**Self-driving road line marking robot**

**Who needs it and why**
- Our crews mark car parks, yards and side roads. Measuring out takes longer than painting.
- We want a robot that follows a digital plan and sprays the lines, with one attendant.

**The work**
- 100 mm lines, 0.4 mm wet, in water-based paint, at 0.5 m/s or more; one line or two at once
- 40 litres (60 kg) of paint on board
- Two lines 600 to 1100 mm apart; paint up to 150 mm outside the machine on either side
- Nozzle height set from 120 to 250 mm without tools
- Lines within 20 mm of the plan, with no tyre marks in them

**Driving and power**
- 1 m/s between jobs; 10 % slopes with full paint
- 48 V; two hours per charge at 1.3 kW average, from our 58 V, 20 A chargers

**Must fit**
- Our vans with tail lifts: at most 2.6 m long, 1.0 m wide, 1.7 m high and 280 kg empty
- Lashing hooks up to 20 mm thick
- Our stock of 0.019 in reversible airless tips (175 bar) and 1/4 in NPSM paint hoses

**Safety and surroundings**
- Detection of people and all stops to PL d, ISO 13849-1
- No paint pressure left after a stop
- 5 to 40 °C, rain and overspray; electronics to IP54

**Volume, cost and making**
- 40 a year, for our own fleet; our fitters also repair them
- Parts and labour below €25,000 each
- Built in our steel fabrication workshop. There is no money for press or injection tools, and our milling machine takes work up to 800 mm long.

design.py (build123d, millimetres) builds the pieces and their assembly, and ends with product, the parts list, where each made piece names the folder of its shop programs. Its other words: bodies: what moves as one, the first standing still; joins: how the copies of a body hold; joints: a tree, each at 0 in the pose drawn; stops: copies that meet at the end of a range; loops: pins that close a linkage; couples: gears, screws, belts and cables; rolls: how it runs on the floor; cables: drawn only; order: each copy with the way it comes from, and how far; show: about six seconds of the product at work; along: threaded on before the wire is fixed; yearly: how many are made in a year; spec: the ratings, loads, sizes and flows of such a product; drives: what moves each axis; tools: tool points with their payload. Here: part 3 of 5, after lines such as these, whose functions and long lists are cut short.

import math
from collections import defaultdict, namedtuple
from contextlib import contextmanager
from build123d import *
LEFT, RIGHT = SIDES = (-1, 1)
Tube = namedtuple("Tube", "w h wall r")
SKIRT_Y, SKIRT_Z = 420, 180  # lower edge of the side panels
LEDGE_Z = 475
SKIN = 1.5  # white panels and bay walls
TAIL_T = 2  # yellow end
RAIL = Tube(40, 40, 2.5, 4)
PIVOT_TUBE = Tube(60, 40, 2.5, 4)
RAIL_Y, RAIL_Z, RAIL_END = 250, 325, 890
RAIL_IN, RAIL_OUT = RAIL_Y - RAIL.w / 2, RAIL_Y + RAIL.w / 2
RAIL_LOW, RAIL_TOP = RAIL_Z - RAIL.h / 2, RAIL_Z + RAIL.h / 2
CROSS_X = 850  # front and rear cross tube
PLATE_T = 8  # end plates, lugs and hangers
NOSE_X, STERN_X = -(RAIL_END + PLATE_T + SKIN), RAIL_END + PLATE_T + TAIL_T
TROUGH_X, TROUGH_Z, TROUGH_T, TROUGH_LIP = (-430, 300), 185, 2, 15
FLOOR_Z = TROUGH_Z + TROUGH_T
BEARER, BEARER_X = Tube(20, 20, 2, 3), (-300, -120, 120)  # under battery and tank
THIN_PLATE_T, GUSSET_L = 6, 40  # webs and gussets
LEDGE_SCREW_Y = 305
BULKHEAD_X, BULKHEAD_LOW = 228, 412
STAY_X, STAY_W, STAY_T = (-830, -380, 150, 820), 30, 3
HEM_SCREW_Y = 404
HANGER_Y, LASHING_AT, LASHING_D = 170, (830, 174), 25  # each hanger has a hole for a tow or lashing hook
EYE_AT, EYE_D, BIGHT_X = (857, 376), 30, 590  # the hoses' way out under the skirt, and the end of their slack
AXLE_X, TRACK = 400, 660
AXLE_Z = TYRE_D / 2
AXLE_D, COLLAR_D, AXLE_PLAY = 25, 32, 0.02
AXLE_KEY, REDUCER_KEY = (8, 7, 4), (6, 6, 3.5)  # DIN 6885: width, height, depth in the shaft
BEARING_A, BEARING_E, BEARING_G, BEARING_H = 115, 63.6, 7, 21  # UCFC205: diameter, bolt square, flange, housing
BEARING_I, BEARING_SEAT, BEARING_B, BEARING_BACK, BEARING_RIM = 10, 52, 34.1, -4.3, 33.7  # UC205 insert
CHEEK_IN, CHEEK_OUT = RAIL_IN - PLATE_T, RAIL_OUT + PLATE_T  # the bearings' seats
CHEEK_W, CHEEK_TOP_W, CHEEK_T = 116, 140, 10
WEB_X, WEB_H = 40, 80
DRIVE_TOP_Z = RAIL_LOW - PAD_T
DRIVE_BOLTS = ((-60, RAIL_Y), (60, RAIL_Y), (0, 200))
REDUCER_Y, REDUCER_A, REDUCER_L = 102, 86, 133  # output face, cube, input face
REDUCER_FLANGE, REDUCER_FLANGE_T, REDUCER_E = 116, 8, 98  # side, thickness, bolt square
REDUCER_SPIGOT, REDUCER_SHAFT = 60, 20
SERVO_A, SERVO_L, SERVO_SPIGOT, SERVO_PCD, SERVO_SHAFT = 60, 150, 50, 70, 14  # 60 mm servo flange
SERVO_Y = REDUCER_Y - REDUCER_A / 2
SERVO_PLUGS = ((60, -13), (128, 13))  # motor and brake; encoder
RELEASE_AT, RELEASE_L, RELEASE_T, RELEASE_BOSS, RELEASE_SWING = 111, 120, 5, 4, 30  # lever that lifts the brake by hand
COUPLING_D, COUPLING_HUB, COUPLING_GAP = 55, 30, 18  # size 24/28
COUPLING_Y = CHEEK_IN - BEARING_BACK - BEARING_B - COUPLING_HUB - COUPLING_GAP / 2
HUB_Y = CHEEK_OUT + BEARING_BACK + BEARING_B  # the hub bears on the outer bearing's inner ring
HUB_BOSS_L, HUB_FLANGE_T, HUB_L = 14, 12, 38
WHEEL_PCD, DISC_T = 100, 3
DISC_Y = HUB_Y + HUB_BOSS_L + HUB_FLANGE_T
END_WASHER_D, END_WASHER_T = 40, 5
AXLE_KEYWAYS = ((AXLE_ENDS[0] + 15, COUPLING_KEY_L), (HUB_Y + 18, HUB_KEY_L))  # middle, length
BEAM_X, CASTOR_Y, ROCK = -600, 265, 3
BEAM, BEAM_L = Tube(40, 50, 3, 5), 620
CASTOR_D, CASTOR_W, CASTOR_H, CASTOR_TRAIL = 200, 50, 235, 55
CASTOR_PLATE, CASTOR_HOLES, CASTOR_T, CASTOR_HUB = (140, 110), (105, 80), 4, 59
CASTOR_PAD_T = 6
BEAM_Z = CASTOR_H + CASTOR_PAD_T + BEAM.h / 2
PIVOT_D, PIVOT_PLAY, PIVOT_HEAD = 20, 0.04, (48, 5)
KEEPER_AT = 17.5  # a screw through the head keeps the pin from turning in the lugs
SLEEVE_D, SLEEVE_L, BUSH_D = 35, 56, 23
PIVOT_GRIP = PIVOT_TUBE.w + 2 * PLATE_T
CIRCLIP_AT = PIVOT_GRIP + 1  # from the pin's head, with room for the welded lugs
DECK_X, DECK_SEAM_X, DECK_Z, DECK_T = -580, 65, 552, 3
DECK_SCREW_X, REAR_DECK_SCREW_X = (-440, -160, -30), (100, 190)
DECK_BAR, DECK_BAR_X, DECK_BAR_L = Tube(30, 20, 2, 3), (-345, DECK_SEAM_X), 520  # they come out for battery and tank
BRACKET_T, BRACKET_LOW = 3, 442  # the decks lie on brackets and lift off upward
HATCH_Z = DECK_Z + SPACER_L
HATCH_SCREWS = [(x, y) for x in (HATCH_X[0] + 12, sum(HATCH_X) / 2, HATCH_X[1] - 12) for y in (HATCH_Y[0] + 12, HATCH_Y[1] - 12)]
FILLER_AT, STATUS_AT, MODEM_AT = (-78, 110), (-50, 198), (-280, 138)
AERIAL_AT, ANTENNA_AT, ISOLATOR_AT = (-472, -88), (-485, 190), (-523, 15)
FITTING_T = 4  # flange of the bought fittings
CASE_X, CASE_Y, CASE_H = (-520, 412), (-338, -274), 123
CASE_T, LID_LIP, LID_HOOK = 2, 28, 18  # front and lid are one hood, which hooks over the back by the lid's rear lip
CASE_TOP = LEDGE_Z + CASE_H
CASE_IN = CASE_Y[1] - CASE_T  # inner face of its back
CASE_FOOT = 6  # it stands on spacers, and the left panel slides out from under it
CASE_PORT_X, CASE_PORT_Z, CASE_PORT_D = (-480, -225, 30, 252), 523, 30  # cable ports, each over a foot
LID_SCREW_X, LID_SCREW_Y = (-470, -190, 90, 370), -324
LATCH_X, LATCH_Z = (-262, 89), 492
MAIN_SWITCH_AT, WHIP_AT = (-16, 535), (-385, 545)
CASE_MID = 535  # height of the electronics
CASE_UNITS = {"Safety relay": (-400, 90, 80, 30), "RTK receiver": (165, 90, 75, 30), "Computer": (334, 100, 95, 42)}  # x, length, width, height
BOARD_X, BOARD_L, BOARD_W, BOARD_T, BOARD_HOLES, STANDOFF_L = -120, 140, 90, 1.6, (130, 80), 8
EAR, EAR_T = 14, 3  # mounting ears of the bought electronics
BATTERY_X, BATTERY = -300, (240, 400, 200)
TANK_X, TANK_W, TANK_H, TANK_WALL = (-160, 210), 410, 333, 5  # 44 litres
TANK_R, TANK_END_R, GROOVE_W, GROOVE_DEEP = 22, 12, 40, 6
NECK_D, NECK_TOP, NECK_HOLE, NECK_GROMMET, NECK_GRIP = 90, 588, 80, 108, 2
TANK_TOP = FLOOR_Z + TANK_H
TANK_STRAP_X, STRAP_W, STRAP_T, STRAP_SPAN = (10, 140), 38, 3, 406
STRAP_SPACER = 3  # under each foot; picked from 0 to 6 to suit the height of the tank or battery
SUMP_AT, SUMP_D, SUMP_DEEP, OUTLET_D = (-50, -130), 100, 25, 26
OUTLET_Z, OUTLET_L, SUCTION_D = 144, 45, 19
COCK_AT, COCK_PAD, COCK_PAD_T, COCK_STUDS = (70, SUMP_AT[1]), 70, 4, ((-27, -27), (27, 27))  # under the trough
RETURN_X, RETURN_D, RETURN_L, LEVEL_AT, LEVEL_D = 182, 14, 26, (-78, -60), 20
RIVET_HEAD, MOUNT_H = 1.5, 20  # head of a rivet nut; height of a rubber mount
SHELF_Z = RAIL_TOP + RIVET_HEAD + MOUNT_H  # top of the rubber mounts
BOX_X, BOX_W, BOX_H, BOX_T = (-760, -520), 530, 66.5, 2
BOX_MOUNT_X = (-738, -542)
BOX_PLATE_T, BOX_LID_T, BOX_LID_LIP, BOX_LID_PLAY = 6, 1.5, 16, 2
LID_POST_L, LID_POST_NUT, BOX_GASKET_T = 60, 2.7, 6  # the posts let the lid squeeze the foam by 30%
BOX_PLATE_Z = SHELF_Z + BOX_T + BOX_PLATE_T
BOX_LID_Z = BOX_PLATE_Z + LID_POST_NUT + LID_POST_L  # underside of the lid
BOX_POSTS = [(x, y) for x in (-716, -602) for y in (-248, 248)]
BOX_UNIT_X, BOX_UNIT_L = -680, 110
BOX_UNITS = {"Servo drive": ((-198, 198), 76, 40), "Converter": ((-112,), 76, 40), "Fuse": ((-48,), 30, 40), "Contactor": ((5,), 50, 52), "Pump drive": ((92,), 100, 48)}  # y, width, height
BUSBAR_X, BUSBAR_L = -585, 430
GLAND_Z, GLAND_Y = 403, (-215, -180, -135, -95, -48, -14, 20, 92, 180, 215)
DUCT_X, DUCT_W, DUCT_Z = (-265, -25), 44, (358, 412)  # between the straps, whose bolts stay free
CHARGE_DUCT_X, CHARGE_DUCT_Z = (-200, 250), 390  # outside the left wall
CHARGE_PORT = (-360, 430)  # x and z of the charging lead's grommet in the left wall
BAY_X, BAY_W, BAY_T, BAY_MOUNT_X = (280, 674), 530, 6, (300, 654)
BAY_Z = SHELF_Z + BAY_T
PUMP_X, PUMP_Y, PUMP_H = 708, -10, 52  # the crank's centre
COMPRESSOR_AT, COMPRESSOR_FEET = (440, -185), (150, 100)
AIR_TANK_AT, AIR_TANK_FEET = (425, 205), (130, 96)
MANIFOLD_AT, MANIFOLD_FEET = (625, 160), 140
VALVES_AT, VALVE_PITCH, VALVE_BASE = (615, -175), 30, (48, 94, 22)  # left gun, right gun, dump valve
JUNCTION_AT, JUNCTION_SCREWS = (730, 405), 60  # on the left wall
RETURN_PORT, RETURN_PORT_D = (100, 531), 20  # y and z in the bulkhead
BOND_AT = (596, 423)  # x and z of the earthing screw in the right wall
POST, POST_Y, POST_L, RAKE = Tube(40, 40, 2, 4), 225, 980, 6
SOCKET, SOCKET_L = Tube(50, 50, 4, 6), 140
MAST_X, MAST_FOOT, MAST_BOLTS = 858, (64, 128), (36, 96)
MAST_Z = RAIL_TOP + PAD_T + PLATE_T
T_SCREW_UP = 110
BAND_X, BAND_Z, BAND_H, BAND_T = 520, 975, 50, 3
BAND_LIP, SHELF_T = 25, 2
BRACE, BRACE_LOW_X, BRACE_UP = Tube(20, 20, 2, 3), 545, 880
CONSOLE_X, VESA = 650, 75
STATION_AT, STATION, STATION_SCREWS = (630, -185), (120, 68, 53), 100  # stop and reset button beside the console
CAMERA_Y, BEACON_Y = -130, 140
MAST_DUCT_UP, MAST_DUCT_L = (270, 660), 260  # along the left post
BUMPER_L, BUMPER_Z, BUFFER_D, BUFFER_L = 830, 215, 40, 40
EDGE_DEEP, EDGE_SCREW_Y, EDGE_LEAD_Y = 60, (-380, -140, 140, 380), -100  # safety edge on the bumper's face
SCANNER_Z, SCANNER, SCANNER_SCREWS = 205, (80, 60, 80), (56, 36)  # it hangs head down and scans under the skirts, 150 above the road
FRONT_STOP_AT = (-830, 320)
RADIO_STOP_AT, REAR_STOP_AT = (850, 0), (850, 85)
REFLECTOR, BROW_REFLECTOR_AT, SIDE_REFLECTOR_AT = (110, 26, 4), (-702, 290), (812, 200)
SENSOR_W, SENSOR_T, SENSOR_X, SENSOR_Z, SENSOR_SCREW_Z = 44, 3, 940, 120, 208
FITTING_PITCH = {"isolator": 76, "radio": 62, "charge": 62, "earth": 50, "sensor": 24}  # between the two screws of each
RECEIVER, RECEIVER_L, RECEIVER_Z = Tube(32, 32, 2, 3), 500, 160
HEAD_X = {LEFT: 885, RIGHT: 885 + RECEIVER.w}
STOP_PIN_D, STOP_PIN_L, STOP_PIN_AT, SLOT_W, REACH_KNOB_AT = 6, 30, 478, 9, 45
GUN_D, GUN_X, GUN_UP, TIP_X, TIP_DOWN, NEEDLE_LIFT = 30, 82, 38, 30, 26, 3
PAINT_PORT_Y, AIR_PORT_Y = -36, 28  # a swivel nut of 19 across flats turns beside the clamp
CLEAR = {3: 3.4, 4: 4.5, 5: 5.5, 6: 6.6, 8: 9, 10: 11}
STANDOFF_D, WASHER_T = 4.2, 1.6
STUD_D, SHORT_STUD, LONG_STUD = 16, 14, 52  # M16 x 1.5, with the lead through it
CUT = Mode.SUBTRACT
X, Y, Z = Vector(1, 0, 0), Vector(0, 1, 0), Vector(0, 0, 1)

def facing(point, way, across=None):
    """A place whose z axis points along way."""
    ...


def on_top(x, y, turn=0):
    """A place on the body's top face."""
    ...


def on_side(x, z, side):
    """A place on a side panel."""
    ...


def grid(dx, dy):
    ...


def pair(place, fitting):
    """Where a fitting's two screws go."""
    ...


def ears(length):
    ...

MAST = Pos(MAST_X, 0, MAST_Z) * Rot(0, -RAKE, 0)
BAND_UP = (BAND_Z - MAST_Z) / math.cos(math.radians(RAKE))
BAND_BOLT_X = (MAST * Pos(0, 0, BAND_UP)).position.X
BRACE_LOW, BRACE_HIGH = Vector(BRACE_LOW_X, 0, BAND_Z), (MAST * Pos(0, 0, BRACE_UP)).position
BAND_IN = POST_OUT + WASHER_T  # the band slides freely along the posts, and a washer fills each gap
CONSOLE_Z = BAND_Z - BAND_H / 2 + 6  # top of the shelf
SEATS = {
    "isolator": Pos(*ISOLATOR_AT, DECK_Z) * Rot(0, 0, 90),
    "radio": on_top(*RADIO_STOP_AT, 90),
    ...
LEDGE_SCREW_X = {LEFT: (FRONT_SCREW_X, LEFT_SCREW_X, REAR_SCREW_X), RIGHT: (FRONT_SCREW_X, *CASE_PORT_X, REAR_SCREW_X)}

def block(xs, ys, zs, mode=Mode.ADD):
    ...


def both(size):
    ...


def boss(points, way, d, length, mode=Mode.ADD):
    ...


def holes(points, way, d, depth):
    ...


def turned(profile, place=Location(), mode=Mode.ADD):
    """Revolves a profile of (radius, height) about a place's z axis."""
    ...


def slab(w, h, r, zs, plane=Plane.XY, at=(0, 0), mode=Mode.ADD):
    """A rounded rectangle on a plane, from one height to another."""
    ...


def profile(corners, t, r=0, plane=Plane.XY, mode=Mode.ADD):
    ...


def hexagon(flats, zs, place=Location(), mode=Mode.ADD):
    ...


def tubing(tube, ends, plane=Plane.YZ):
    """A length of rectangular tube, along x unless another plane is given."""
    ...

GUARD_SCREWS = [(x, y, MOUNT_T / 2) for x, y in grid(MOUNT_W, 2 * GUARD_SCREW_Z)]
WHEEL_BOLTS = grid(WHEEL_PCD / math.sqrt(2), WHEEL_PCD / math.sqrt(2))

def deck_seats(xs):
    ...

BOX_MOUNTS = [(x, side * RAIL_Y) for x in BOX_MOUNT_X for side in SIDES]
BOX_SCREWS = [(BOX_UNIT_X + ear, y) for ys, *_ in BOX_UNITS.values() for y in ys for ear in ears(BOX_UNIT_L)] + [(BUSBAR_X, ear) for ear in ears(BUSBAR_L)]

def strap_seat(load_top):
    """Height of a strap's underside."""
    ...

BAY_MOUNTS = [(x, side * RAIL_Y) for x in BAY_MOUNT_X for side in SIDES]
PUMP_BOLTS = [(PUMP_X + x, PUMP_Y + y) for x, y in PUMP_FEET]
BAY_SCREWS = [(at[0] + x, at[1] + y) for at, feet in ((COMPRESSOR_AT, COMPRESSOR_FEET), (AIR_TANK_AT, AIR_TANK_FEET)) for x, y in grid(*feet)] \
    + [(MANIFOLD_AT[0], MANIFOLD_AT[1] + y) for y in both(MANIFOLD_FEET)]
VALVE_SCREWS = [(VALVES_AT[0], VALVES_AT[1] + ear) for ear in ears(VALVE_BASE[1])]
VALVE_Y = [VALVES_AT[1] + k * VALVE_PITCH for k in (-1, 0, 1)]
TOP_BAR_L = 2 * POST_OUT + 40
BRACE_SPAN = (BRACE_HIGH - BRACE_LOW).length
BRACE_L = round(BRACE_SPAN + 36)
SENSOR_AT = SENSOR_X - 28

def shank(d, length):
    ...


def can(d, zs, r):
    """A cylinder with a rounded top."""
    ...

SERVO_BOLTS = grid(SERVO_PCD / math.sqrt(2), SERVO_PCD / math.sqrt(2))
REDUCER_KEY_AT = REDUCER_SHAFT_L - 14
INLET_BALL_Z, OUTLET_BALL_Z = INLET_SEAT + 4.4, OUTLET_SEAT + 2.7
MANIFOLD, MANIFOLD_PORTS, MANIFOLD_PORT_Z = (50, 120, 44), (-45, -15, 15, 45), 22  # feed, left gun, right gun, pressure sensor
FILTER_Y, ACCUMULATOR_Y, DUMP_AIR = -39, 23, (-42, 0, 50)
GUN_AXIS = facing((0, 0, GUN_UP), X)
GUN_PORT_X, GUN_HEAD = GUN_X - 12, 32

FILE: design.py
def make_gun_body():
    r, tip = GUN_D / 2, GUN_X + TIP_X
    with BuildPart() as gun:
        turned([(0, 20), (r - 2, 20), (r, 22), (r, GUN_X), (0, GUN_X)], GUN_AXIS)
        slab(AIR_PORT_Y - PAINT_PORT_Y + 14, 18, 5, (GUN_X, GUN_X + 12), Plane.YZ, ((AIR_PORT_Y + PAINT_PORT_Y) / 2, GUN_UP))
        slab(GUN_HEAD + 2, GUN_HEAD, 5, (GUN_X, tip + 11), Plane.YZ, (0, GUN_UP))
        boss([(GUN_PORT_X, PAINT_PORT_Y, GUN_UP)], X, 13, 12)  # 1/4 NPSM
        boss([(GUN_PORT_X, AIR_PORT_Y, GUN_UP)], X, 11, 12)  # push-in, for 6
        turned([(0, 36 - NEEDLE_LIFT), (12.05, 36 - NEEDLE_LIFT), (12.05, 48), (2.05, 48), (2.05, 84), (5, 84), (5, 96), (1, 96), (1, tip + 1), (0, tip + 1)], GUN_AXIS, CUT)
        boss([(tip, 0, GUN_UP - GUN_HEAD / 2)], -Z, 14, 5)  # takes the tip guard
        holes([(tip, 0, GUN_UP)], -Z, 1.6, GUN_HEAD)
        for y, d, reach in ((PAINT_PORT_Y, 4, 0), (AIR_PORT_Y, 3, 9)):  # paint and air
            holes([(GUN_PORT_X, y, GUN_UP)], X, d, 20)
            holes([(GUN_X + 6, y, GUN_UP)], Y * (reach - y), d - 1, abs(reach - y))
        holes([(GUN_X + 8, 9, GUN_UP)], -X, 3, GUN_X - 38)
    return gun.part


def make_gun_needle():
    with BuildPart() as needle:
        turned([(0, 36), (12, 36), (12, 44), (2, 44), (2, 96), (0, 96)], GUN_AXIS)
    return needle.part


def make_tip_guard():
    """It turns clear of the clamp, and drops off its thread above the shield."""
    top, tip, mouth = GUN_UP - GUN_HEAD / 2, GUN_X + TIP_X, GUN_UP - TIP_DOWN
    horns = mouth - 10
    with BuildPart() as guard:
        hexagon(20, (top - 6, top), Pos(tip, 0, 0))
        profile([(-10, top - 6), (10, top - 6), (22, horns), (17, horns), (7, mouth), (-7, mouth), (-17, horns), (-22, horns)], 16, plane=Plane.YZ.offset(tip - 8))
        boss([(tip, 0, top - 8)], X, 5, 20)  # handle of the reversible tip
        block((tip + 20, tip + 24), both(18), (top - 12, top - 4))
        holes([(tip, 0, top)], -Z, 14, 5)
        holes([(tip, 0, top)], -Z, 1, TIP_DOWN)
    return guard.part


# ---- Bought electrics
BATTERY_PLUS, BATTERY_MINUS, BATTERY_SOCKET, TERMINAL_H = (-60, 50), (-80, 20), (-60, -130), 26


def make_battery():
    length, width, height = BATTERY
    with BuildPart() as pack:
        slab(length, width, 10, (0, height))
        chamfer(pack.edges().group_by(Axis.Z)[-1], 6)
        block(both(STRAP_W + 2), both(width), (height - GROOVE_DEEP, height), CUT)
        boss([(*at, height) for at in (BATTERY_PLUS, BATTERY_MINUS, BATTERY_SOCKET)], Z, 22, TERMINAL_H)
    return pack.part


def make_module(length, width, height, fins=0):
    """A cased unit with two ears, and a row of terminals at each end."""
    with BuildPart() as module:
        slab(length - 4, width, 3, (0, height))
        slab(length + 2 * EAR, 20, 4, (0, EAR_T))
        holes([(x, 0, 0) for x in ears(length)], Z, CLEAR[4], EAR_T)
        block(both(length), both(width - 8), (8, height - 3))
        for k in range(fins):
            y = (k - (fins - 1) / 2) * 8
            block(both(length - 20), (y - 2.5, y + 2.5), (height - 7, height), CUT)
    return module.part


def make_terminal_rail():
    with BuildPart() as rail:
        slab(BUSBAR_L + 2 * EAR, 20, 4, (0, EAR_T))
        holes([(x, 0, 0) for x in ears(BUSBAR_L)], Z, CLEAR[4], EAR_T)
        block(both(BUSBAR_L), both(26), (0, 20))
        with Locations((0, 0, 20)):
            with GridLocations(20, 0, 21, 1):
                Box(2, 26, 8, mode=CUT)
        block((8, 32), both(26), (0, 40))  # battery minus
    return rail.part


JUNCTION = (90, 64, 26)
JUNCTION_PORTS = [(x, y) for y in (-16, 16) for x in (-33, -11, 11, 33)]
JUNCTION_TOP = JUNCTION[2] + 14


def make_junction_box():
    with BuildPart() as box:
        slab(*JUNCTION[:2], 5, (0, JUNCTION[2]))
        boss([(*at, 0) for at in JUNCTION_PORTS], Z, 14, JUNCTION_TOP)
        holes([(x, 0, 0) for x in both(JUNCTION_SCREWS)], Z, 5, 11)
    return box.part


def make_duct(length, width, height):
    """Open at the top; its back, at y = 0, is self-adhesive."""
    with BuildPart() as duct:
        block((0, length), (0, width), (0, height))
        block((0, length), (1.5, width - 1.5), (1.5, height), CUT)
    return duct.part


FLAT_DUCT = Tube(30, 14, 1.5, 2)


def make_flat_duct():
    with BuildPart() as duct:
        tubing(FLAT_DUCT, (0, MAST_DUCT_L), Plane.XY)
    return duct.part


def make_stud_fitting(steps, length):
    """An aerial or lamp on a hollow stud. steps: diameter, top and edge radius, from the panel up."""
    with BuildPart() as fitting:
        shank(STUD_D, length)
        for (d, top, r), low in zip(steps, [0] + [step[1] - step[2] for step in steps]):
            can(d, (low, top), r)
    return fitting.part


def make_whip():
    """Its y axis is upright on the robot."""
    with BuildPart() as whip:
        shank(STUD_D, SHORT_STUD)
        can(26, (0, 24), 3)
        boss([(-62, 0, 13)], X, 18, 62)
        boss([(0, 0, 13)], Y, 10, 34)
        boss([(0, 0, 13)], Y, 5, 130)
    return whip.part


def make_camera():
    with BuildPart() as camera:
        shank(STUD_D, LONG_STUD)
        can(28, (0, 16), 2)
        slab(70, 46, 6, (14, 58))
        boss([(-35, 0, 36)], -X, 30, 16)
        holes([(-51, 0, 36)], X, 24, 3)
    return camera.part


CONSOLE = (180, 260, 44)


def make_console():
    length, width, height = CONSOLE
    with BuildPart() as console:
        slab(length, width, 12, (0, height))
        fillet(console.edges().group_by(Axis.Z)[-1], 4)
        slab(length - 36, width - 40, 3, (height - 1.5, height), mode=CUT)  # screen
        boss([(50, 0, 24)], -Y, 14, width / 2 + 12)
        holes([(*at, 0) for at in grid(VESA, VESA)], Z, 4, 8)
    return console.part


def fitting_flange(name, width):
    slab(FITTING_PITCH[name] + 16, width, 6, (0, FITTING_T))
    holes([(x, 0, 0) for x in both(FITTING_PITCH[name])], Z, CLEAR[5], FITTING_T)


def make_isolator():
    with BuildPart() as switch:
        fitting_flange("isolator", 62)
        can(56, (FITTING_T, 14), 4)
        slab(50, 12, 5, (14, 28))
        boss([(0, 0, 0)], -Z, 50, 48)
    return switch.part


def make_scanner():
    """Its back is z = 0, and its y axis is upright on the robot."""
    width, height, deep = SCANNER
    with BuildPart() as scanner:
        slab(width, height, 6, (0, deep))
        turned([(0, 0), (35, 0), (29, 35), (0, 35)], facing((0, -height / 2, deep / 2), -Y))
        boss([(0, height / 2, deep / 2)], Y, 14, 10)
        holes([(*at, 0) for at in grid(*SCANNER_SCREWS)], Z, 5, 11)
    return scanner.part


def make_safety_edge():
    """Its back is z = 0: an aluminium rail under a cushion that holds the contact strip."""
    with BuildPart() as edge:
        block(both(BUMPER_L), both(POST.w), (0, EDGE_DEEP))
        fillet(edge.edges().filter_by(Axis.X).group_by(Axis.Z)[-1], 16)
        holes([(y, 0, 0) for y in EDGE_SCREW_Y], Z, 6, 12)
        boss([(EDGE_LEAD_Y, 0, 0)], -Z, 14, POST.h + 6)  # sleeve round the lead
    return edge.part


def make_radio_stop():
    with BuildPart() as receiver:
        fitting_flange("radio", 44)
        slab(48, 44, 4, (FITTING_T, 52))
        chamfer(receiver.edges().group_by(Axis.Z)[-1], 2)
        boss([(0, 0, 0)], -Z, 11, 10)
    return receiver.part


def make_charge_socket():
    with BuildPart() as socket:
        fitting_flange("charge", 48)
        slab(46, 44, 8, (FITTING_T, 12))  # sprung flap
        boss([(-14, 20, 9)], X, 7, 28)
        boss([(0, 0, 0)], -Z, 36, 38)
    return socket.part


def make_earth_clamp():
    with BuildPart() as clamp:
        fitting_flange("earth", 26)
        can(22, (FITTING_T, 14), 3)
    return clamp.part


LINE_SENSOR_H = 18


def make_line_sensor():
    with BuildPart() as sensor:
        slab(40, 28, 4, (0, LINE_SENSOR_H))
        holes([(0, 0, 0)], Z, 12, 2)  # lens
        holes([(x, 0, 0) for x in both(FITTING_PITCH["sensor"])], Z, 4, 8)
    return sensor.part


def make_reflector():
    with BuildPart() as reflector:
        slab(*REFLECTOR[:2], 5, (0, REFLECTOR[2]))
        chamfer(reflector.edges().group_by(Axis.Z)[-1], 1)
    return reflector.part


STOP_TRAVEL, STOP_DEPTH, SWITCH_DEPTH = 5, 47, 44


def make_stop_body():
    with BuildPart() as body:
        can(29.5, (0, 11), 1.2)
        boss([(0, 0, 0)], -Z, 22, 13)
        holes([(0, 0, 11)], -Z, 18.3, STOP_TRAVEL + 1)
    return body.part


def make_stop_head():
    with BuildPart() as head:
        can(40, (20, 39), 9.5)
        fillet(head.edges().group_by(Axis.Z)[0], 1.5)
        boss([(0, 0, 20)], -Z, 18, 10)
    return head.part


def make_stop_contacts():
    with BuildPart() as contacts:
        slab(29.5, 29.5, 2, (-19, -13))
        for x in both(10):
            block((x - 4.85, x + 4.85), both(38), (-STOP_DEPTH, -19))
        holes([(*at, -STOP_DEPTH) for at in grid(10, 28)], Z, 6.5, 1)  # terminal screws
    return contacts.part


STATION_PITCH, STATION_GLAND, RESET_TRAVEL = 56, (STATION[0] / 2 + 12, -20, 40), 3


def make_stop_station():
    """The stop button is toward -x, the reset button toward +x."""
    length, width, height = STATION
    with BuildPart() as station:
        slab(length, width, 6, (0, height))
        boss([(x, 0, height) for x in both(STATION_PITCH)], Z, 29.5, 11)
        holes([(x, 0, height + 11) for x in both(STATION_PITCH)], -Z, 18.3, STOP_TRAVEL + 1)
        boss([STATION_GLAND], -X, 14, 12)
        holes([(x, 0, 0) for x in both(STATION_SCREWS)], Z, 4, 8)
    return station.part

def make_reset_button():
    with BuildPart() as button:
        can(18, (5 + RESET_TRAVEL, 14), 1.5)
    return button.part


def make_main_switch():
    with BuildPart() as switch:
        can(64, (0, 4), 2)
        can(34, (4, 16), 2)
        slab(10, 40, 4, (4, 28))
        boss([(0, 0, 0)], -Z, 22, 14)
        boss([(0, 0, 0)], -Z, 20, SWITCH_DEPTH)
    return switch.part


# ---- Where the copies go, in the order of assembly
PLACES, BODIES, JOINS, ORDER = defaultdict(list), defaultdict(list, chassis=[]), [], []
BENCHES = [ORDER]
HERE, ACROSS, OVER = Location(), Rot(0, 0, 90), Rot(180, 0, 0)
HAND = {LEFT: "left", RIGHT: "right"}


def axis_of(place, way=Z):
    return (place * Pos(way)).position - place.position


def xyz(vector):
    return [round(value, 4) + 0 for value in Vector(vector)]


def copy(piece, place, body="chassis"):
    PLACES[piece].append(place)
    BODIES[body].append(f"{piece}-{len(PLACES[piece])}")
    return BODIES[body][-1]


def step(names, way, travel, **more):
    """way: a direction, or a list of moves from the place outward."""
    how = {"path": [xyz(move) for move in way]} if isinstance(way, list) else {"from": xyz(way), "travel": travel}
    BENCHES[-1].append({"put": names, **how, **more})
    return names


def join(names, hosts, how):
    JOINS.extend([name, host, how] for name in names for host in hosts)


def fit(piece, places, way=None, travel=60, body="chassis", to=(), by="weld"):
    """Copies of a piece, each put in along its own z axis unless a way is given, and joined to their hosts."""
    places = places if isinstance(places, list) else [places]
    names = [copy(piece, place, body) for place in places]
    ways = [way or axis_of(place) for place in places]
    for k, first in enumerate(ways):
        if first not in ways[:k]:
            step([name for name, own in zip(names, ways) if own == first], first, travel)
    join(names, to, by)
    return names


def fit_unit(parts, place, way=None, travel=60, body="chassis"):
    """The parts of one bought unit. A part is a name, or a name and its body, or those and its own place."""
    rows = [(part, body) if isinstance(part, str) else part for part in parts]
    return step([copy(row[0], row[2] if row[2:] else place, row[1]) for row in rows], way or axis_of(place), travel)


@contextmanager
def bench(name, way, travel=None, **more):
    """What is fitted here is built aside and put in as one."""
    BENCHES.append([])
    yield
    ORDER.append({"group": name, "steps": BENCHES.pop()})
    step(["@" + name], way, travel, **more)


def screws(size, places, body="chassis"):
    return fit(size, places, travel=int(size.split("x")[-1]) + 8, body=body)


def behind(places, t):
    """The far side of a sheet."""
    return [place * Pos(0, 0, -t) * OVER for place in places]


def raised(places, height):
    return [place * Pos(0, 0, height) for place in places]


def level(spots, z):
    return [Pos(x, y, z) for x, y in spots]


def clinch(d, places, t, host):
    fit(f"Clinch nut M{d}", behind(places, t), travel=6, to=host, by="press")


def fitting(piece, name, travel=60):
    names = fit(piece, SEATS[name], travel=travel)
    screws("Button screw M5x10", raised(pair(SEATS[name], name), FITTING_T))
    return names


def stud_fitting(piece, place, t, length=SHORT_STUD):
    fit(piece, place, travel=length + 10)
    fit("Stud nut", behind([place], t), travel=length + 4 - t)


def stop_button(name, place, t):
    parts = fit_unit(["Stop button body", ("Stop button head", name)], place)
    fit("Switch ring", behind([place], t), travel=20)
    fit("Stop button contacts", place, -axis_of(place), 10)
    return parts


def rubber_mount(kind, place):
    return fit_unit([f"{kind} stud plate", f"{kind} rubber", f"{kind} nut plate"], place, travel=35)


def weld_nut(place, host):
    fit("Weld nut M8", place, travel=12, to=host)


def on_rails(xs):
    return {side: [Pos(x, side * RAIL_Y, RAIL_TOP) for x in xs] for side in SIDES}


# Chassis
rails = {LEFT: fit("Rail", Pos(0, -RAIL_Y, RAIL_Z))}
cross_tubes = fit("Cross tube", [Pos(end * CROSS_X, 0, RAIL_Z) * ACROSS for end in SIDES], Y)
axle_tube = fit("Axle tube", Pos(AXLE_X, 0, RAIL_Z) * ACROSS, Y)
pivot_tube = fit("Pivot tube", Pos(BEAM_X, 0, RAIL_Z) * ACROSS, Y)
rails[RIGHT] = fit("Rail", Pos(0, RAIL_Y, RAIL_Z), Y)
both_rails = rails[LEFT] + rails[RIGHT]
join(cross_tubes + axle_tube + pivot_tube, both_rails, "weld")
for x, y in DRIVE_BOLTS:
    for side in SIDES:
        fit("Rail sleeve", Pos(AXLE_X + x, side * y, RAIL_Z), to=rails[side] if y == RAIL_Y else axle_tube)
fit("Pivot lug", [facing((BEAM_X + end * PIVOT_TUBE.w / 2, 0, BEAM_Z), X * end, Y * end) for end in SIDES], to=pivot_tube)
trough = fit("Trough", HERE, -Z, 160, to=both_rails)
fit("Floor bearer", [Pos(x, 0, TROUGH_Z - BEARER.h / 2) * ACROSS for x in BEARER_X], -Z, to=trough)
hangers = fit("Hanger", [facing((0, side * HANGER_Y + PLATE_T / 2, 0), -Y, X) for side in SIDES], -Z, to=cross_tubes[1:])
SCANNER_SEAT = facing((RAIL.w / 2 - CROSS_X + THIN_PLATE_T, 0, SCANNER_Z), X, Y)
fit("Scanner mount", SCANNER_SEAT * Pos(0, 0, -THIN_PLATE_T), to=cross_tubes[:1])
walls, receivers, MOUTH = {}, {}, {}
DECK_SEATS = deck_seats(DECK_SCREW_X + REAR_DECK_SCREW_X)
BAR_SEATS = raised(deck_seats(DECK_BAR_X), -DECK_BAR.h)
for side in SIDES:
    end_plates = fit("End plate", [facing((end * RAIL_END, side * RAIL_Y, RAIL_Z), X * end, Y * end) for end in SIDES], to=rails[side])
    fit("Gusset", facing((-RAIL_END, side * RAIL_Y, RAIL_LOW), -Y, X), Y * side, 40, to=rails[side] + end_plates[:1])
    stays = fit("Panel stay", [Pos(x, 0, 0) * Rot(0, 0, 90 - 90 * side) for x in STAY_X], -Z, to=rails[side])
    eye = Pos(EYE_AT[0], side * EYE_AT[1], SKIRT_Z + SKIN + 1.5 * STAY_T)
    fit("Hose eye", eye * Rot(90 - 90 * side, 0, 0), X, 40, to=stays[-1:])
    fit("Hose grommet", eye * Pos(0, 0, STAY_T / 2), travel=10)
    fit("Mast pad", Pos(MAST_X, side * POST_Y, RAIL_TOP), to=rails[side] + cross_tubes[1:])
    walls[side] = fit(f"{HAND[side].title()} wall", HERE, Y * side, to=rails[side])
    MOUTH[side] = Pos(HEAD_X[side], side * RECEIVER_L / 2, RECEIVER_Z) * Rot(0, 0, -90 * side)
    receivers[side] = fit("Receiver", MOUTH[side], X, to=hangers if side == LEFT else receivers[LEFT])
    weld_nut(MOUTH[side] * facing((REACH_KNOB_AT, RECEIVER.w / 2, 0), Y), receivers[side])
fit("Bulkhead", HERE, Z, 160, to=walls[LEFT] + walls[RIGHT])
for seat in DECK_SEATS + BAR_SEATS:
    clinch(6, [seat], DECK_T + BRACKET_T, fit("Deck bracket", seat * Pos(0, 0, -DECK_T), to=walls[LEFT if seat.position.Y < 0 else RIGHT]))

STRAP_SEATS, MOUNT_SEATS = on_rails((BATTERY_X, *TANK_STRAP_X)), on_rails((*BOX_MOUNT_X, *BAY_MOUNT_X))
LEDGE_SEATS = {side: [Pos(x, side * LEDGE_SCREW_Y, LEDGE_Z) for x in LEDGE_SCREW_X[side]] for side in SIDES}
HEM_SEATS = {side: [Pos(x, side * HEM_SCREW_Y, SKIRT_Z) * OVER for x in STAY_X] for side in SIDES}
for side in SIDES:
    fit("Rivet nut M6", STRAP_SEATS[side], travel=25, to=rails[side], by="crimp")
    fit("Rivet nut M8", MOUNT_SEATS[side], travel=25, to=rails[side], by="crimp")
    clinch(6, LEDGE_SEATS[side], 2 * SKIN, walls[side])
    for k, seat in enumerate(HEM_SEATS[side]):
        clinch(6, [seat], SKIN + STAY_T, [f"Panel stay-{k + 1 + len(STAY_X) * (side == RIGHT)}"])
BOND = facing((BOND_AT[0], RAIL_OUT, BOND_AT[1]), -Y)
clinch(6, [BOND], SKIN, walls[RIGHT])
screws("Button screw M6x12", [BOND])

# Drive modules
SERVO, RELEASE, DRIVE_PARTS = {}, {}, {}
for side in SIDES:
    wheel, rotor = f"{HAND[side]} wheel", f"{HAND[side]} rotor"
    module = Pos(AXLE_X, 0, 0) * Rot(0, 0, 90 - 90 * side)
    axle = module * facing((0, 0, AXLE_Z), Y, -Z)
    out = Y * side
    SERVO[side] = facing((AXLE_X + REDUCER_L, side * SERVO_Y, AXLE_Z), -X, Z)
    RELEASE[side] = facing(SERVO[side].position + X * RELEASE_AT + out * (SERVO_A / 2 + RELEASE_BOSS + RELEASE_T / 2), Y, X)
    with bench(f"{HAND[side]} drive", -Z, 220):
        top = fit("Drive top", module * Pos(0, 0, DRIVE_TOP_Z))
        cheeks = fit("Drive cheek", [module * facing((0, y, AXLE_Z), Y, -X) for y in (CHEEK_IN, CHEEK_OUT - CHEEK_T)], -Z, to=top)
        fit("Drive web", [module * facing((end * WEB_X, RAIL_Y, DRIVE_TOP_Z), X * end, Y * end) for end in SIDES], to=top + cheeks)
        mount_seat = module * facing((0, REDUCER_Y, AXLE_Z), Y, -X)
        fit("Reducer mount", mount_seat, -Z, to=top)
        fit("Axle", axle, out, 220, wheel)
        for seat, way in ((axle * Pos(0, 0, CHEEK_IN) * OVER, [-out * 72, -Z * 130]), (axle * Pos(0, 0, CHEEK_OUT), out)):
            rings = [("Bearing outer ring", "chassis", seat * Pos(0, 0, BEARING_I)), ("Bearing inner ring", wheel, seat * Pos(0, 0, BEARING_BACK))]
            fit_unit(["Bearing housing", *rings], seat, way, 80)
            fit("Cap screw M10x20", [seat * Pos(*at, BEARING_G) for at in grid(BEARING_E, BEARING_E)], way)
        for z, length in AXLE_KEYWAYS:
            fit(f"Key 8x7x{length}", axle * facing((AXLE_D / 2 - AXLE_KEY[2], 0, z), X, Z), travel=12, body=wheel)
        hubs = [axle * Pos(0, 0, COUPLING_Y + COUPLING_GAP / 2) * OVER, axle * Pos(0, 0, COUPLING_Y - COUPLING_GAP / 2)]
        fit_unit([("Axle coupling hub", wheel, hubs[0]), "Coupling spider", ("Reducer coupling hub", wheel, hubs[1])], axle * Pos(0, 0, COUPLING_Y), -out, 110, wheel)
        with bench(f"{HAND[side]} gearmotor", -out, 120):
            reducer = fit_unit(["Reducer housing", ("Reducer output", wheel, axle * Pos(0, 0, REDUCER_Y)), ("Reducer input", rotor, SERVO[side])],
                               facing((AXLE_X, side * REDUCER_Y, AXLE_Z), out, X))
            fit("Key 6x6x25", axle * facing((REDUCER_SHAFT / 2 - REDUCER_KEY[2], 0, REDUCER_Y + REDUCER_KEY_AT), X, Z), travel=12, body=wheel)
            servo = fit_unit(["Servo case", "Servo stator", "Servo brake", "Servo encoder", ("Servo rotor", rotor),
                              ("Brake lever", f"{HAND[side]} lever", RELEASE[side])], SERVO[side], X, 50)
            screws("Cap screw M5x16", [SERVO[side] * Pos(*at, -8) * OVER for at in SERVO_BOLTS])
        screws("Flange bolt M8x20", behind([mount_seat * Pos(*at, 0) for at in grid(REDUCER_E, REDUCER_E)], REDUCER_FLANGE_T))
        for hub, bore, key in zip(hubs, (AXLE_D, REDUCER_SHAFT), (AXLE_KEY, REDUCER_KEY)):
            fit("Set screw M6x10", hub * facing((bore / 2 - key[2] + key[1] + 10, 0, -COUPLING_HUB / 2), X), body=wheel)
        for half in [module * Pos(0, REDUCER_Y, AXLE_Z) * ACROSS * turn for turn in (HERE, OVER)]:
            fit("Coupling guard", half, axis_of(half, Y), 100)
        screws("Button screw M4x8", raised([mount_seat * facing(at, X * at[0]) for at in GUARD_SCREWS], SKIN))
        fit("Hub", axle * Pos(0, 0, HUB_Y), body=wheel)
        fit("End washer", axle * Pos(0, 0, HUB_Y + HUB_L), travel=20, body=wheel)
        screws("Flange bolt M10x25", [axle * Pos(0, 0, HUB_Y + HUB_L + END_WASHER_T)], wheel)
    screws("Flange bolt M10x50", [module * Pos(*at, RAIL_TOP) for at in DRIVE_BOLTS])
    tyre = fit_unit(["Tyre", "Wheel rim"], axle * Pos(0, 0, TRACK / 2), travel=120, body=wheel)[0]
    screws("Flange bolt M10x16", [axle * Pos(*at, DISC_Y + DISC_T) for at in WHEEL_BOLTS], wheel)
    fit("Servo plug", [SERVO[side] * facing((SERVO_A / 2 + 2, y, -back), X, Z) for back, y in SERVO_PLUGS], travel=15, to=servo[:1], by="press")
    DRIVE_PARTS[side] = {"tyre": tyre, "motor": [servo[1], servo[4]], "gears": [reducer[2], reducer[1]], "release": [servo[0], servo[5]]}

# Rocking beam
PIVOT, castors = facing((BEAM_X, 0, BEAM_Z), X, Z), {}
with bench("rocking beam", -Z, 80):
    beam = fit("Beam", Pos(BEAM_X, 0, BEAM_Z) * ACROSS, body="beam")
    sleeve = fit("Pivot sleeve", PIVOT, body="beam", to=beam)
    fit("Castor pad", [Pos(BEAM_X, side * CASTOR_Y, CASTOR_H) for side in SIDES], -Z, body="beam", to=beam)
    fit("Tube plug 40x50", [facing((BEAM_X, y, BEAM_Z), Y * y, X) for y in both(BEAM_L)], travel=20, body="beam", to=beam, by="press")
    fit("Pivot bush", [PIVOT * turn * Pos(0, 0, SLEEVE_L / 2) for turn in (HERE, OVER)], travel=30, body="beam", to=sleeve, by="press")
    for side in SIDES:
        seat = Pos(BEAM_X, side * CASTOR_Y, CASTOR_H) * Rot(0, 0, 180)
        castors[side] = fit_unit(["Castor plate", ("Castor fork", f"{HAND[side]} fork"), ("Castor wheel", f"{HAND[side]} castor")], seat, -Z, body="beam")
        bolts = [seat * Pos(*at, CASTOR_PAD_T) for at in grid(*CASTOR_HOLES)]
        screws("Flange bolt M10x20", bolts, "beam")
        for nut in behind(bolts, CASTOR_PAD_T + CASTOR_T):
            fit("Flange nut M10", nut, [-Z * 11, (nut.position - seat.position + Z * CASTOR_T) * 1.5], body="beam")
pin = fit("Pivot pin", PIVOT * Pos(0, 0, -PIVOT_GRIP / 2), -X, 100)
screws("Button screw M6x12", [PIVOT * Pos(KEEPER_AT, 0, -PIVOT_GRIP / 2 - PIVOT_HEAD[1]) * OVER])
fit("Circlip", PIVOT * Pos(0, 0, CIRCLIP_AT - PIVOT_GRIP / 2), travel=12, to=pin, by="snap")

# Ducts, tank and battery
for side in SIDES:
    start = Pos(DUCT_X[side == RIGHT], side * RAIL_OUT, DUCT_Z[0]) * Rot(0, 0, 90 + 90 * side)
    fit("Cable duct", start, -Y * side, 60, to=walls[side], by="glue")
COCK = Pos(*COCK_AT, OUTLET_Z)
cock_studs = [Pos(*COCK_AT, FLOOR_Z) * Pos(*at) * OVER for at in COCK_STUDS]
fit("Stud M6x20", cock_studs, Z, 25, to=trough, by="press")
cock = fit_unit(["Cock body", ("Cock plug", "cock")], COCK, -Z, 30)
fit("Lock nut M6", raised(cock_studs, TROUGH_T + COCK_PAD_T), travel=50)
with bench("tank", Z, 420):
    tank = fit("Tank", HERE)
    fit("Outlet spigot", Pos(*SUMP_AT, FLOOR_Z - SUMP_DEEP) * OVER, travel=15, to=tank)
    fit("Return spigot", Pos(RETURN_X, RETURN_PORT[0], TANK_TOP), travel=15, to=tank)
    fit("Filler neck", Pos(*FILLER_AT, TANK_TOP), travel=15, to=tank)
    fit("Level sensor", Pos(*LEVEL_AT, TANK_TOP), travel=TANK_H, to=tank)
fit("Battery", Pos(BATTERY_X, 0, FLOOR_Z), travel=320)
strap_feet = raised(STRAP_SEATS[LEFT] + STRAP_SEATS[RIGHT], RIVET_HEAD)
fit("Strap spacer", strap_feet, travel=220)
for k, (piece, x, top) in enumerate([*[("Tank strap", x, TANK_TOP) for x in TANK_STRAP_X], ("Battery strap", BATTERY_X, FLOOR_Z + BATTERY[2])], 1):
    with bench(f"strap {k}", Z, 220):
        fit("Strap pad", Pos(x, 0, strap_seat(top)), -Z, 10, to=fit(piece, Pos(x, 0, 0)), by="glue")
screws("Flange bolt M6x25", raised(strap_feet, STRAP_SPACER + STRAP_T))
for seat in raised(MOUNT_SEATS[LEFT] + MOUNT_SEATS[RIGHT], RIVET_HEAD):
    rubber_mount("Mount", seat)

# Control box
with bench("control box", Z, 140):
    fit("Control box", HERE)
    with bench("control plate", Z, 80):
        fit("Control plate", Pos(0, 0, SHELF_Z + BOX_T))
        for name, (ys, *_) in BOX_UNITS.items():
            fit(name, [Pos(BOX_UNIT_X, y, BOX_PLATE_Z) for y in ys])
        fit("Terminal rail", Pos(BUSBAR_X, 0, BOX_PLATE_Z) * ACROSS)
        screws("Cap screw M4x8", level(BOX_SCREWS, BOX_PLATE_Z + EAR_T))
        fit("Thin nut M5", level(BOX_POSTS, BOX_PLATE_Z), travel=12)
        fit("Lid post", level(BOX_POSTS, BOX_PLATE_Z + LID_POST_NUT), travel=12)
    glands = [facing((BOX_X[1], y, GLAND_Z), X, Z) for y in GLAND_Y]
    fit("Cable gland", glands, travel=15)
    fit("Gland nut", behind(glands, BOX_T), [-X * 10, Z * 60])
fit("Washer M8", level(BOX_MOUNTS, BOX_PLATE_Z), travel=12)
screws("Button screw M8x16", level(BOX_MOUNTS, BOX_PLATE_Z + WASHER_T))
fit("Charge duct", [facing((x, -RAIL_OUT - SKIN - FLAT_DUCT.h / 2, CHARGE_DUCT_Z), X, Z) for x in CHARGE_DUCT_X], -Y, 30, to=walls[LEFT], by="glue")
fit("Grommet 20", [facing((CHARGE_PORT[0], -RAIL_OUT, CHARGE_PORT[1]), Y), facing((BULKHEAD_X, *RETURN_PORT), X)], travel=10)
JUNCTION_SEAT = facing((JUNCTION_AT[0], -RAIL_OUT, JUNCTION_AT[1]), Y, X)
fit("Junction box", JUNCTION_SEAT, travel=20)
screws("Button screw M5x10", behind([JUNCTION_SEAT * Pos(x, 0, 0) for x in both(JUNCTION_SCREWS)], SKIN))

# Pump deck
PUMP = Pos(PUMP_X, PUMP_Y, BAY_Z + PUMP_H)
with bench("pump deck", Z, 320):
    fit("Pump deck", Pos(0, 0, SHELF_Z))
    pump = fit_unit(["Pump motor", ("Pump rotor", "pump rotor"), ("Pump crank", "pump crank"), ("Pump link", "pump link"), ("Pump rod", "pump rod"),
                     ("Piston packing", "pump rod"), ("Outlet ball", "outlet ball", PUMP * Pos(0, 0, OUTLET_BALL_Z)), "Pump case", "Packing nut", "Throat packing",
                     "Pump cylinder", "Pump sleeve", "Foot valve", ("Inlet ball", "inlet ball", PUMP * Pos(0, 0, INLET_BALL_Z))], PUMP, X, 400)
    screws("Flange bolt M8x25", level(PUMP_BOLTS, BAY_Z + 8))
    fit("Lock nut M8", behind(level(PUMP_BOLTS, BAY_Z), BAY_T), travel=15)
    fit("Compressor", Pos(*COMPRESSOR_AT, BAY_Z))
    fit("Air receiver", Pos(*AIR_TANK_AT, BAY_Z))
    fit("Manifold", Pos(*MANIFOLD_AT, BAY_Z))
    fit("Cap screw M6x10", level(BAY_SCREWS[:-2], BAY_Z + 4), travel=130)
    fit("Cap screw M6x12", level(BAY_SCREWS[-2:], BAY_Z + 6), travel=130)
    fit("Accumulator", Pos(MANIFOLD_AT[0], MANIFOLD_AT[1] + ACCUMULATOR_Y, BAY_Z + MANIFOLD[2]), travel=20)
    fit_unit(["Valve base", *[("Air valve", "chassis", Pos(VALVES_AT[0], y, BAY_Z + VALVE_BASE[2])) for y in VALVE_Y]], Pos(*VALVES_AT, BAY_Z))
    screws("Cap screw M4x8", level(VALVE_SCREWS, BAY_Z + EAR_T))
screws("Button screw M8x12", level(BAY_MOUNTS, BAY_Z))

# Decks
fit("Deck bar", [Pos(x, 0, DECK_Z - DECK_T - DECK_BAR.h / 2) * ACROSS for x in DECK_BAR_X], travel=80)
fit("Button screw M6x12", raised(BAR_SEATS, DECK_BAR.wall - DECK_T), travel=40)
with bench("deck", Z, 170):
    deck = fit("Deck", HERE)
    clinch(5, level(HATCH_SCREWS, DECK_Z) + pair(SEATS["isolator"], "isolator"), DECK_T, deck)
    stud_fitting("Aerial", Pos(*AERIAL_AT, DECK_Z), DECK_T)
    stud_fitting("Satellite antenna", Pos(*ANTENNA_AT, DECK_Z), DECK_T, LONG_STUD)
    fitting("Isolator", "isolator")
fit("Rear deck", HERE, Z, 130)
screws("Button screw M6x12", DECK_SEATS)
fit("Hatch gasket", Pos(0, 0, DECK_Z))
fit("Gasket spacer", level(HATCH_SCREWS, DECK_Z), travel=10)
with bench("hatch", Z, 70):
    fit("Hatch", Pos(0, 0, HATCH_Z))
    fit("Neck grommet", Pos(*FILLER_AT, HATCH_Z + DECK_T), travel=10)
    stud_fitting("Modem antenna", Pos(*MODEM_AT, HATCH_Z + DECK_T), DECK_T)
    stud_fitting("Status lamp", Pos(*STATUS_AT, HATCH_Z + DECK_T), DECK_T)
screws("Button screw M5x10", level(HATCH_SCREWS, HATCH_Z + DECK_T))
fit("Filler cap", Pos(*FILLER_AT, NECK_TOP), travel=40)


# Pale box
def in_case(x, z=CASE_MID, y=CASE_IN):
    return facing((x, y, z), -Y, X)


case_feet = [Pos(x, -LEDGE_SCREW_Y, LEDGE_Z - SKIN) for x in CASE_PORT_X]
latch_seats = [in_case(x, LATCH_Z) for x in LATCH_X]
BOARD = in_case(BOARD_X, CASE_MID, CASE_Y[1] - STANDOFF_L)
fit("Case foot", case_feet, travel=10)
with bench("pale box", Z, 140):
    back = fit("Case back", in_case(0, 0, CASE_Y[1]))
    unit_seats = [in_case(x + ear) for x, length, *_ in CASE_UNITS.values() for ear in ears(length)]
    board_seats = [in_case(BOARD_X + x, CASE_MID + z, CASE_Y[1]) for x, z in grid(*BOARD_HOLES)]
    clinch(4, unit_seats, CASE_T, back)
    fit("Standoff M3x8", board_seats, Y, 15, to=back, by="press")
    fit("Stud M5x10", raised(latch_seats, -CASE_T), Y, 15, to=back, by="press")
    fit("Stud M6x20", [foot * Pos(0, 0, CASE_FOOT + CASE_T) * OVER for foot in case_feet], [Z * 25, -Y * 60], to=back, by="press")
    ports = [in_case(x, CASE_PORT_Z) for x in CASE_PORT_X]
    fit("Grommet 30", [ports[0] * ACROSS, ports[1] * ACROSS, ports[2]], travel=10, to=back, by="press")
    fit("Thin lead grommet", ports[3], travel=10, to=back, by="press")
    fit("Case post", latch_seats, travel=15)
    for name, (x, *_) in CASE_UNITS.items():
        fit(name, in_case(x), travel=90)
    screws("Cap screw M4x8", raised(unit_seats, EAR_T))
    fit("Controller board", BOARD, travel=90)
    fit("Cap screw M3x6", raised(board_seats, STANDOFF_L + BOARD_T), travel=90)
fit("Lock nut M6", behind(case_feet, SKIN), travel=20)
# With its two knobs out, the hood swings out at the bottom, lifts off its hook and comes away.
with bench("hood", [Z * 14, -Y * 90], turn={"at": [0, CASE_Y[1], CASE_TOP + CASE_T - LID_HOOK], "axis": xyz(X), "angle": -5}):
    hood = fit("Case front", in_case(0, 0, CASE_Y[0]))
    lid_seats = [Pos(x, LID_SCREW_Y, CASE_TOP) for x in LID_SCREW_X]
    clinch(5, lid_seats, CASE_T, hood)
    fit("Case gasket", in_case(0, 0, CASE_Y[0] + CASE_T), [Y * 2, -Z * 130], to=hood, by="glue")
    switch_seat = in_case(*MAIN_SWITCH_AT, CASE_Y[0])
    fit("Main switch", switch_seat)
    fit("Switch ring", behind([switch_seat], CASE_T), travel=SWITCH_DEPTH + 5)
    stud_fitting("Whip antenna", in_case(*WHIP_AT, CASE_Y[0]), CASE_T)
    fit("Case lid", HERE)
    screws("Button screw M5x6", raised(lid_seats, CASE_T))
fit("Latch plate", raised(latch_seats, LID_POST_L + CASE_T), travel=10)
screws("Star knob M5x10", raised(latch_seats, LID_POST_L + CASE_T + 3))

# Side panels, bumper, control lid and front
for side in SIDES:
    with bench(f"{HAND[side]} panel", Y * side, 160):
        panel = fit(f"{HAND[side].title()} panel", HERE)
        fit("Reflector", on_side(*SIDE_REFLECTOR_AT, side), travel=10, to=panel, by="glue")
        if side == LEFT:
            clinch(5, pair(SEATS["earth"], "earth") + pair(SEATS["charge"], "charge"), SKIN, panel)
    screws("Button screw M6x12", HEM_SEATS[side] + LEDGE_SEATS[side][1:])
fitting("Earth clamp", "earth")
fitting("Charge socket", "charge")
fit("Laser scanner", SCANNER_SEAT, travel=20)
screws("Cap screw M5x16", behind([SCANNER_SEAT * Pos(*at, 0) for at in grid(*SCANNER_SCREWS)], THIN_PLATE_T))
for side in SIDES:
    rubber_mount("Buffer", facing((NOSE_X + SKIN, side * RAIL_Y, BUMPER_Z), -X))
BUMPER = facing((NOSE_X + SKIN - BUFFER_L - POST.h / 2, 0, BUMPER_Z), -X, Y)
bumper = fit("Bumper", BUMPER)
bumper_seats = [BUMPER * Pos(side * RAIL_Y, 0, POST.wall - POST.h / 2) for side in SIDES]
fit("Washer M8", bumper_seats)
fit("Button screw M8x10", raised(bumper_seats, WASHER_T))
fit("Tube plug 40", [BUMPER * facing((x, 0, 0), X * x, Y) for x in both(BUMPER_L)], travel=20, to=bumper, by="press")
EDGE = BUMPER * Pos(0, 0, POST.h / 2)
fit("Safety edge", EDGE)
fit("Button screw M6x12", behind([EDGE * Pos(y, 0, 0) for y in EDGE_SCREW_Y], POST.wall))
# The lid goes on when all leads are on their terminals, and comes off with only the front panel away.
with bench("control lid", [Z * 20, -X * 80, Z * 80]):
    lid = fit("Control lid", HERE)
    fit("Control gasket", Pos(0, 0, BOX_LID_Z - BOX_GASKET_T), -Z, 25, to=lid, by="glue")
screws("Button screw M5x10", level(BOX_POSTS, BOX_LID_Z + BOX_LID_T))
with bench("front", Z, 340):
    front = fit("Front panel", HERE)
    fit("Reflector", [on_top(BROW_REFLECTOR_AT[0], side * BROW_REFLECTOR_AT[1], 90) for side in SIDES], travel=10, to=front, by="glue")
    front_stop = stop_button("front stop", on_top(*FRONT_STOP_AT), SKIN)
screws("Button screw M6x12", [LEDGE_SEATS[side][0] for side in SIDES])
fit("Tow eye", [facing((NOSE_X, side * RAIL_Y, RAIL_Z), -X, Y) for side in SIDES], travel=20)

# Mast sockets and yellow end
for side in SIDES:
    with bench(f"{HAND[side]} socket", Z, 160):
        foot = Pos(MAST_X, side * POST_Y, MAST_Z - PLATE_T)
        socket = fit("Mast socket", MAST * Pos(0, side * POST_Y, 0), to=fit("Mast foot", foot))
        weld_nut(MAST * facing((SOCKET.w / 2, side * POST_Y, T_SCREW_UP), X), socket)
    screws("Flange bolt M8x16", [foot * Pos(*at, PLATE_T) for at in grid(*MAST_BOLTS)])
with bench("yellow end", X, 140):
    tail = fit("Yellow end", HERE)
    clinch(5, pair(SEATS["sensor"], "sensor") + pair(SEATS["radio"], "radio"), TAIL_T, tail)
    rear_stop = stop_button("rear stop", on_top(*REAR_STOP_AT), TAIL_T)
    fitting("Radio stop", "radio")
screws("Button screw M8x12", [facing((STERN_X, side * RAIL_Y, z), X) for side in SIDES for z in (RAIL_Z, BUMPER_Z)])
with bench("line sensor", [X * 60]):
    fit("Sensor bracket", Rot(0, 0, -90))
    sensor_seat = Pos(SENSOR_AT, 0, SENSOR_Z + SENSOR_T) * ACROSS
    fit("Line sensor", sensor_seat, -X)
    screws("Button screw M4x8", behind(pair(sensor_seat, "sensor"), SENSOR_T))
screws("Button screw M5x10", raised(pair(SEATS["sensor"], "sensor"), SENSOR_T))

# Mast
TOP_BAR, MAST_DUCT_X = MAST * Pos(0, 0, POST_L + POST.h / 2), -(POST.w + FLAT_DUCT.h) / 2

with bench("mast", axis_of(MAST), SOCKET_L + 20):
    bar = fit("Top bar", TOP_BAR * ACROSS)
    posts = fit("Post", [MAST * Pos(0, side * POST_Y, 0) for side in SIDES], -axis_of(MAST), to=bar)
    fit("Bar sleeve", [TOP_BAR * Pos(0, y, 0) for y in (CAMERA_Y, 0, BEACON_Y)], to=bar)
    for side, post in zip(SIDES, posts):
        fit("Post sleeve", [MAST * facing((0, side * POST_Y, up), Y * side) for up in (BAND_UP, BRACE_UP)], to=[post])
    fit("Tube plug 40", [TOP_BAR * facing((0, y, 0), Y * y, X) for y in both(TOP_BAR_L)], travel=20, to=bar, by="press")
    for piece, y in (("Satellite antenna", 0), ("Camera", CAMERA_Y), ("Beacon", BEACON_Y)):
        stud_fitting(piece, TOP_BAR * Pos(0, y, POST.h / 2), POST.h, LONG_STUD)
    with bench("console", -axis_of(MAST), 700):
        fit("Console shelf", HERE, -X, 260, to=fit("Console band", HERE))
        fit("Console", Pos(CONSOLE_X, 0, CONSOLE_Z))
        screws("Cap screw M4x8", behind([Pos(CONSOLE_X + x, y, CONSOLE_Z) for x, y in grid(VESA, VESA)], SHELF_T))
        STATION_SEAT = Pos(*STATION_AT, CONSOLE_Z)
        CONSOLE_STOP, RESET = [STATION_SEAT * Pos(x, 0, STATION[2]) for x in both(STATION_PITCH)]
        station = fit_unit(["Stop station", ("Station stop head", "console stop", CONSOLE_STOP), ("Reset button", "reset", RESET)], STATION_SEAT)
        screws("Cap screw M4x8", behind([STATION_SEAT * Pos(x, 0, 0) for x in both(STATION_SCREWS)], SHELF_T))
    for side in SIDES:
        out, along = Y * side, BRACE_HIGH - BRACE_LOW
        band_bolt, low, high = [facing(Vector(at) + out * (BAND_IN + BAND_T), out, along) for at in ((BAND_BOLT_X, 0, BAND_Z), BRACE_LOW, BRACE_HIGH)]
        fit("Washer M8", raised([band_bolt], -BAND_T - WASHER_T), axis_of(MAST), 40)
        screws("Flange bolt M8x60", [band_bolt])
        fit("Washer M8", raised([high], -BAND_T - WASHER_T), travel=10)
        fit("Large washer M8", high * Pos(0, 0, -BAND_T), travel=10)
        brace_seat = low * Pos(BRACE_SPAN / 2, 0, BRACE.h / 2)
        with bench(f"{HAND[side]} brace", out, 60):
            brace = fit("Brace", brace_seat)
            fit("Brace sleeve", raised([low, high], BRACE.h / 2), to=brace)
            fit("Tube plug 20", [brace_seat * facing((x, 0, 0), X * x, Y) for x in both(BRACE_L)], travel=12, to=brace, by="press")
        screws("Flange bolt M8x35", raised([low], BRACE.h))
        screws("Flange bolt M8x80", raised([high], BRACE.h))
        fit("Lock nut M8", behind([band_bolt, high], BAND_T + WASHER_T + POST.h) + behind([low], BAND_T), [-out * 25, -X * 10, Z * 45, -X * 60])
    fit("Mast duct", [MAST * Pos(MAST_DUCT_X, -POST_Y, up) * ACROSS for up in MAST_DUCT_UP], Y, 60, to=posts[:1], by="glue")
screws("Tommy screw M8x20", [MAST * facing((POST.w / 2 + 20, side * POST_Y, T_SCREW_UP), X, Y) for side in SIDES])

# Spray heads
ARM, CLAMP, FOOT, HEAD_PARTS = {}, {}, {}, {}
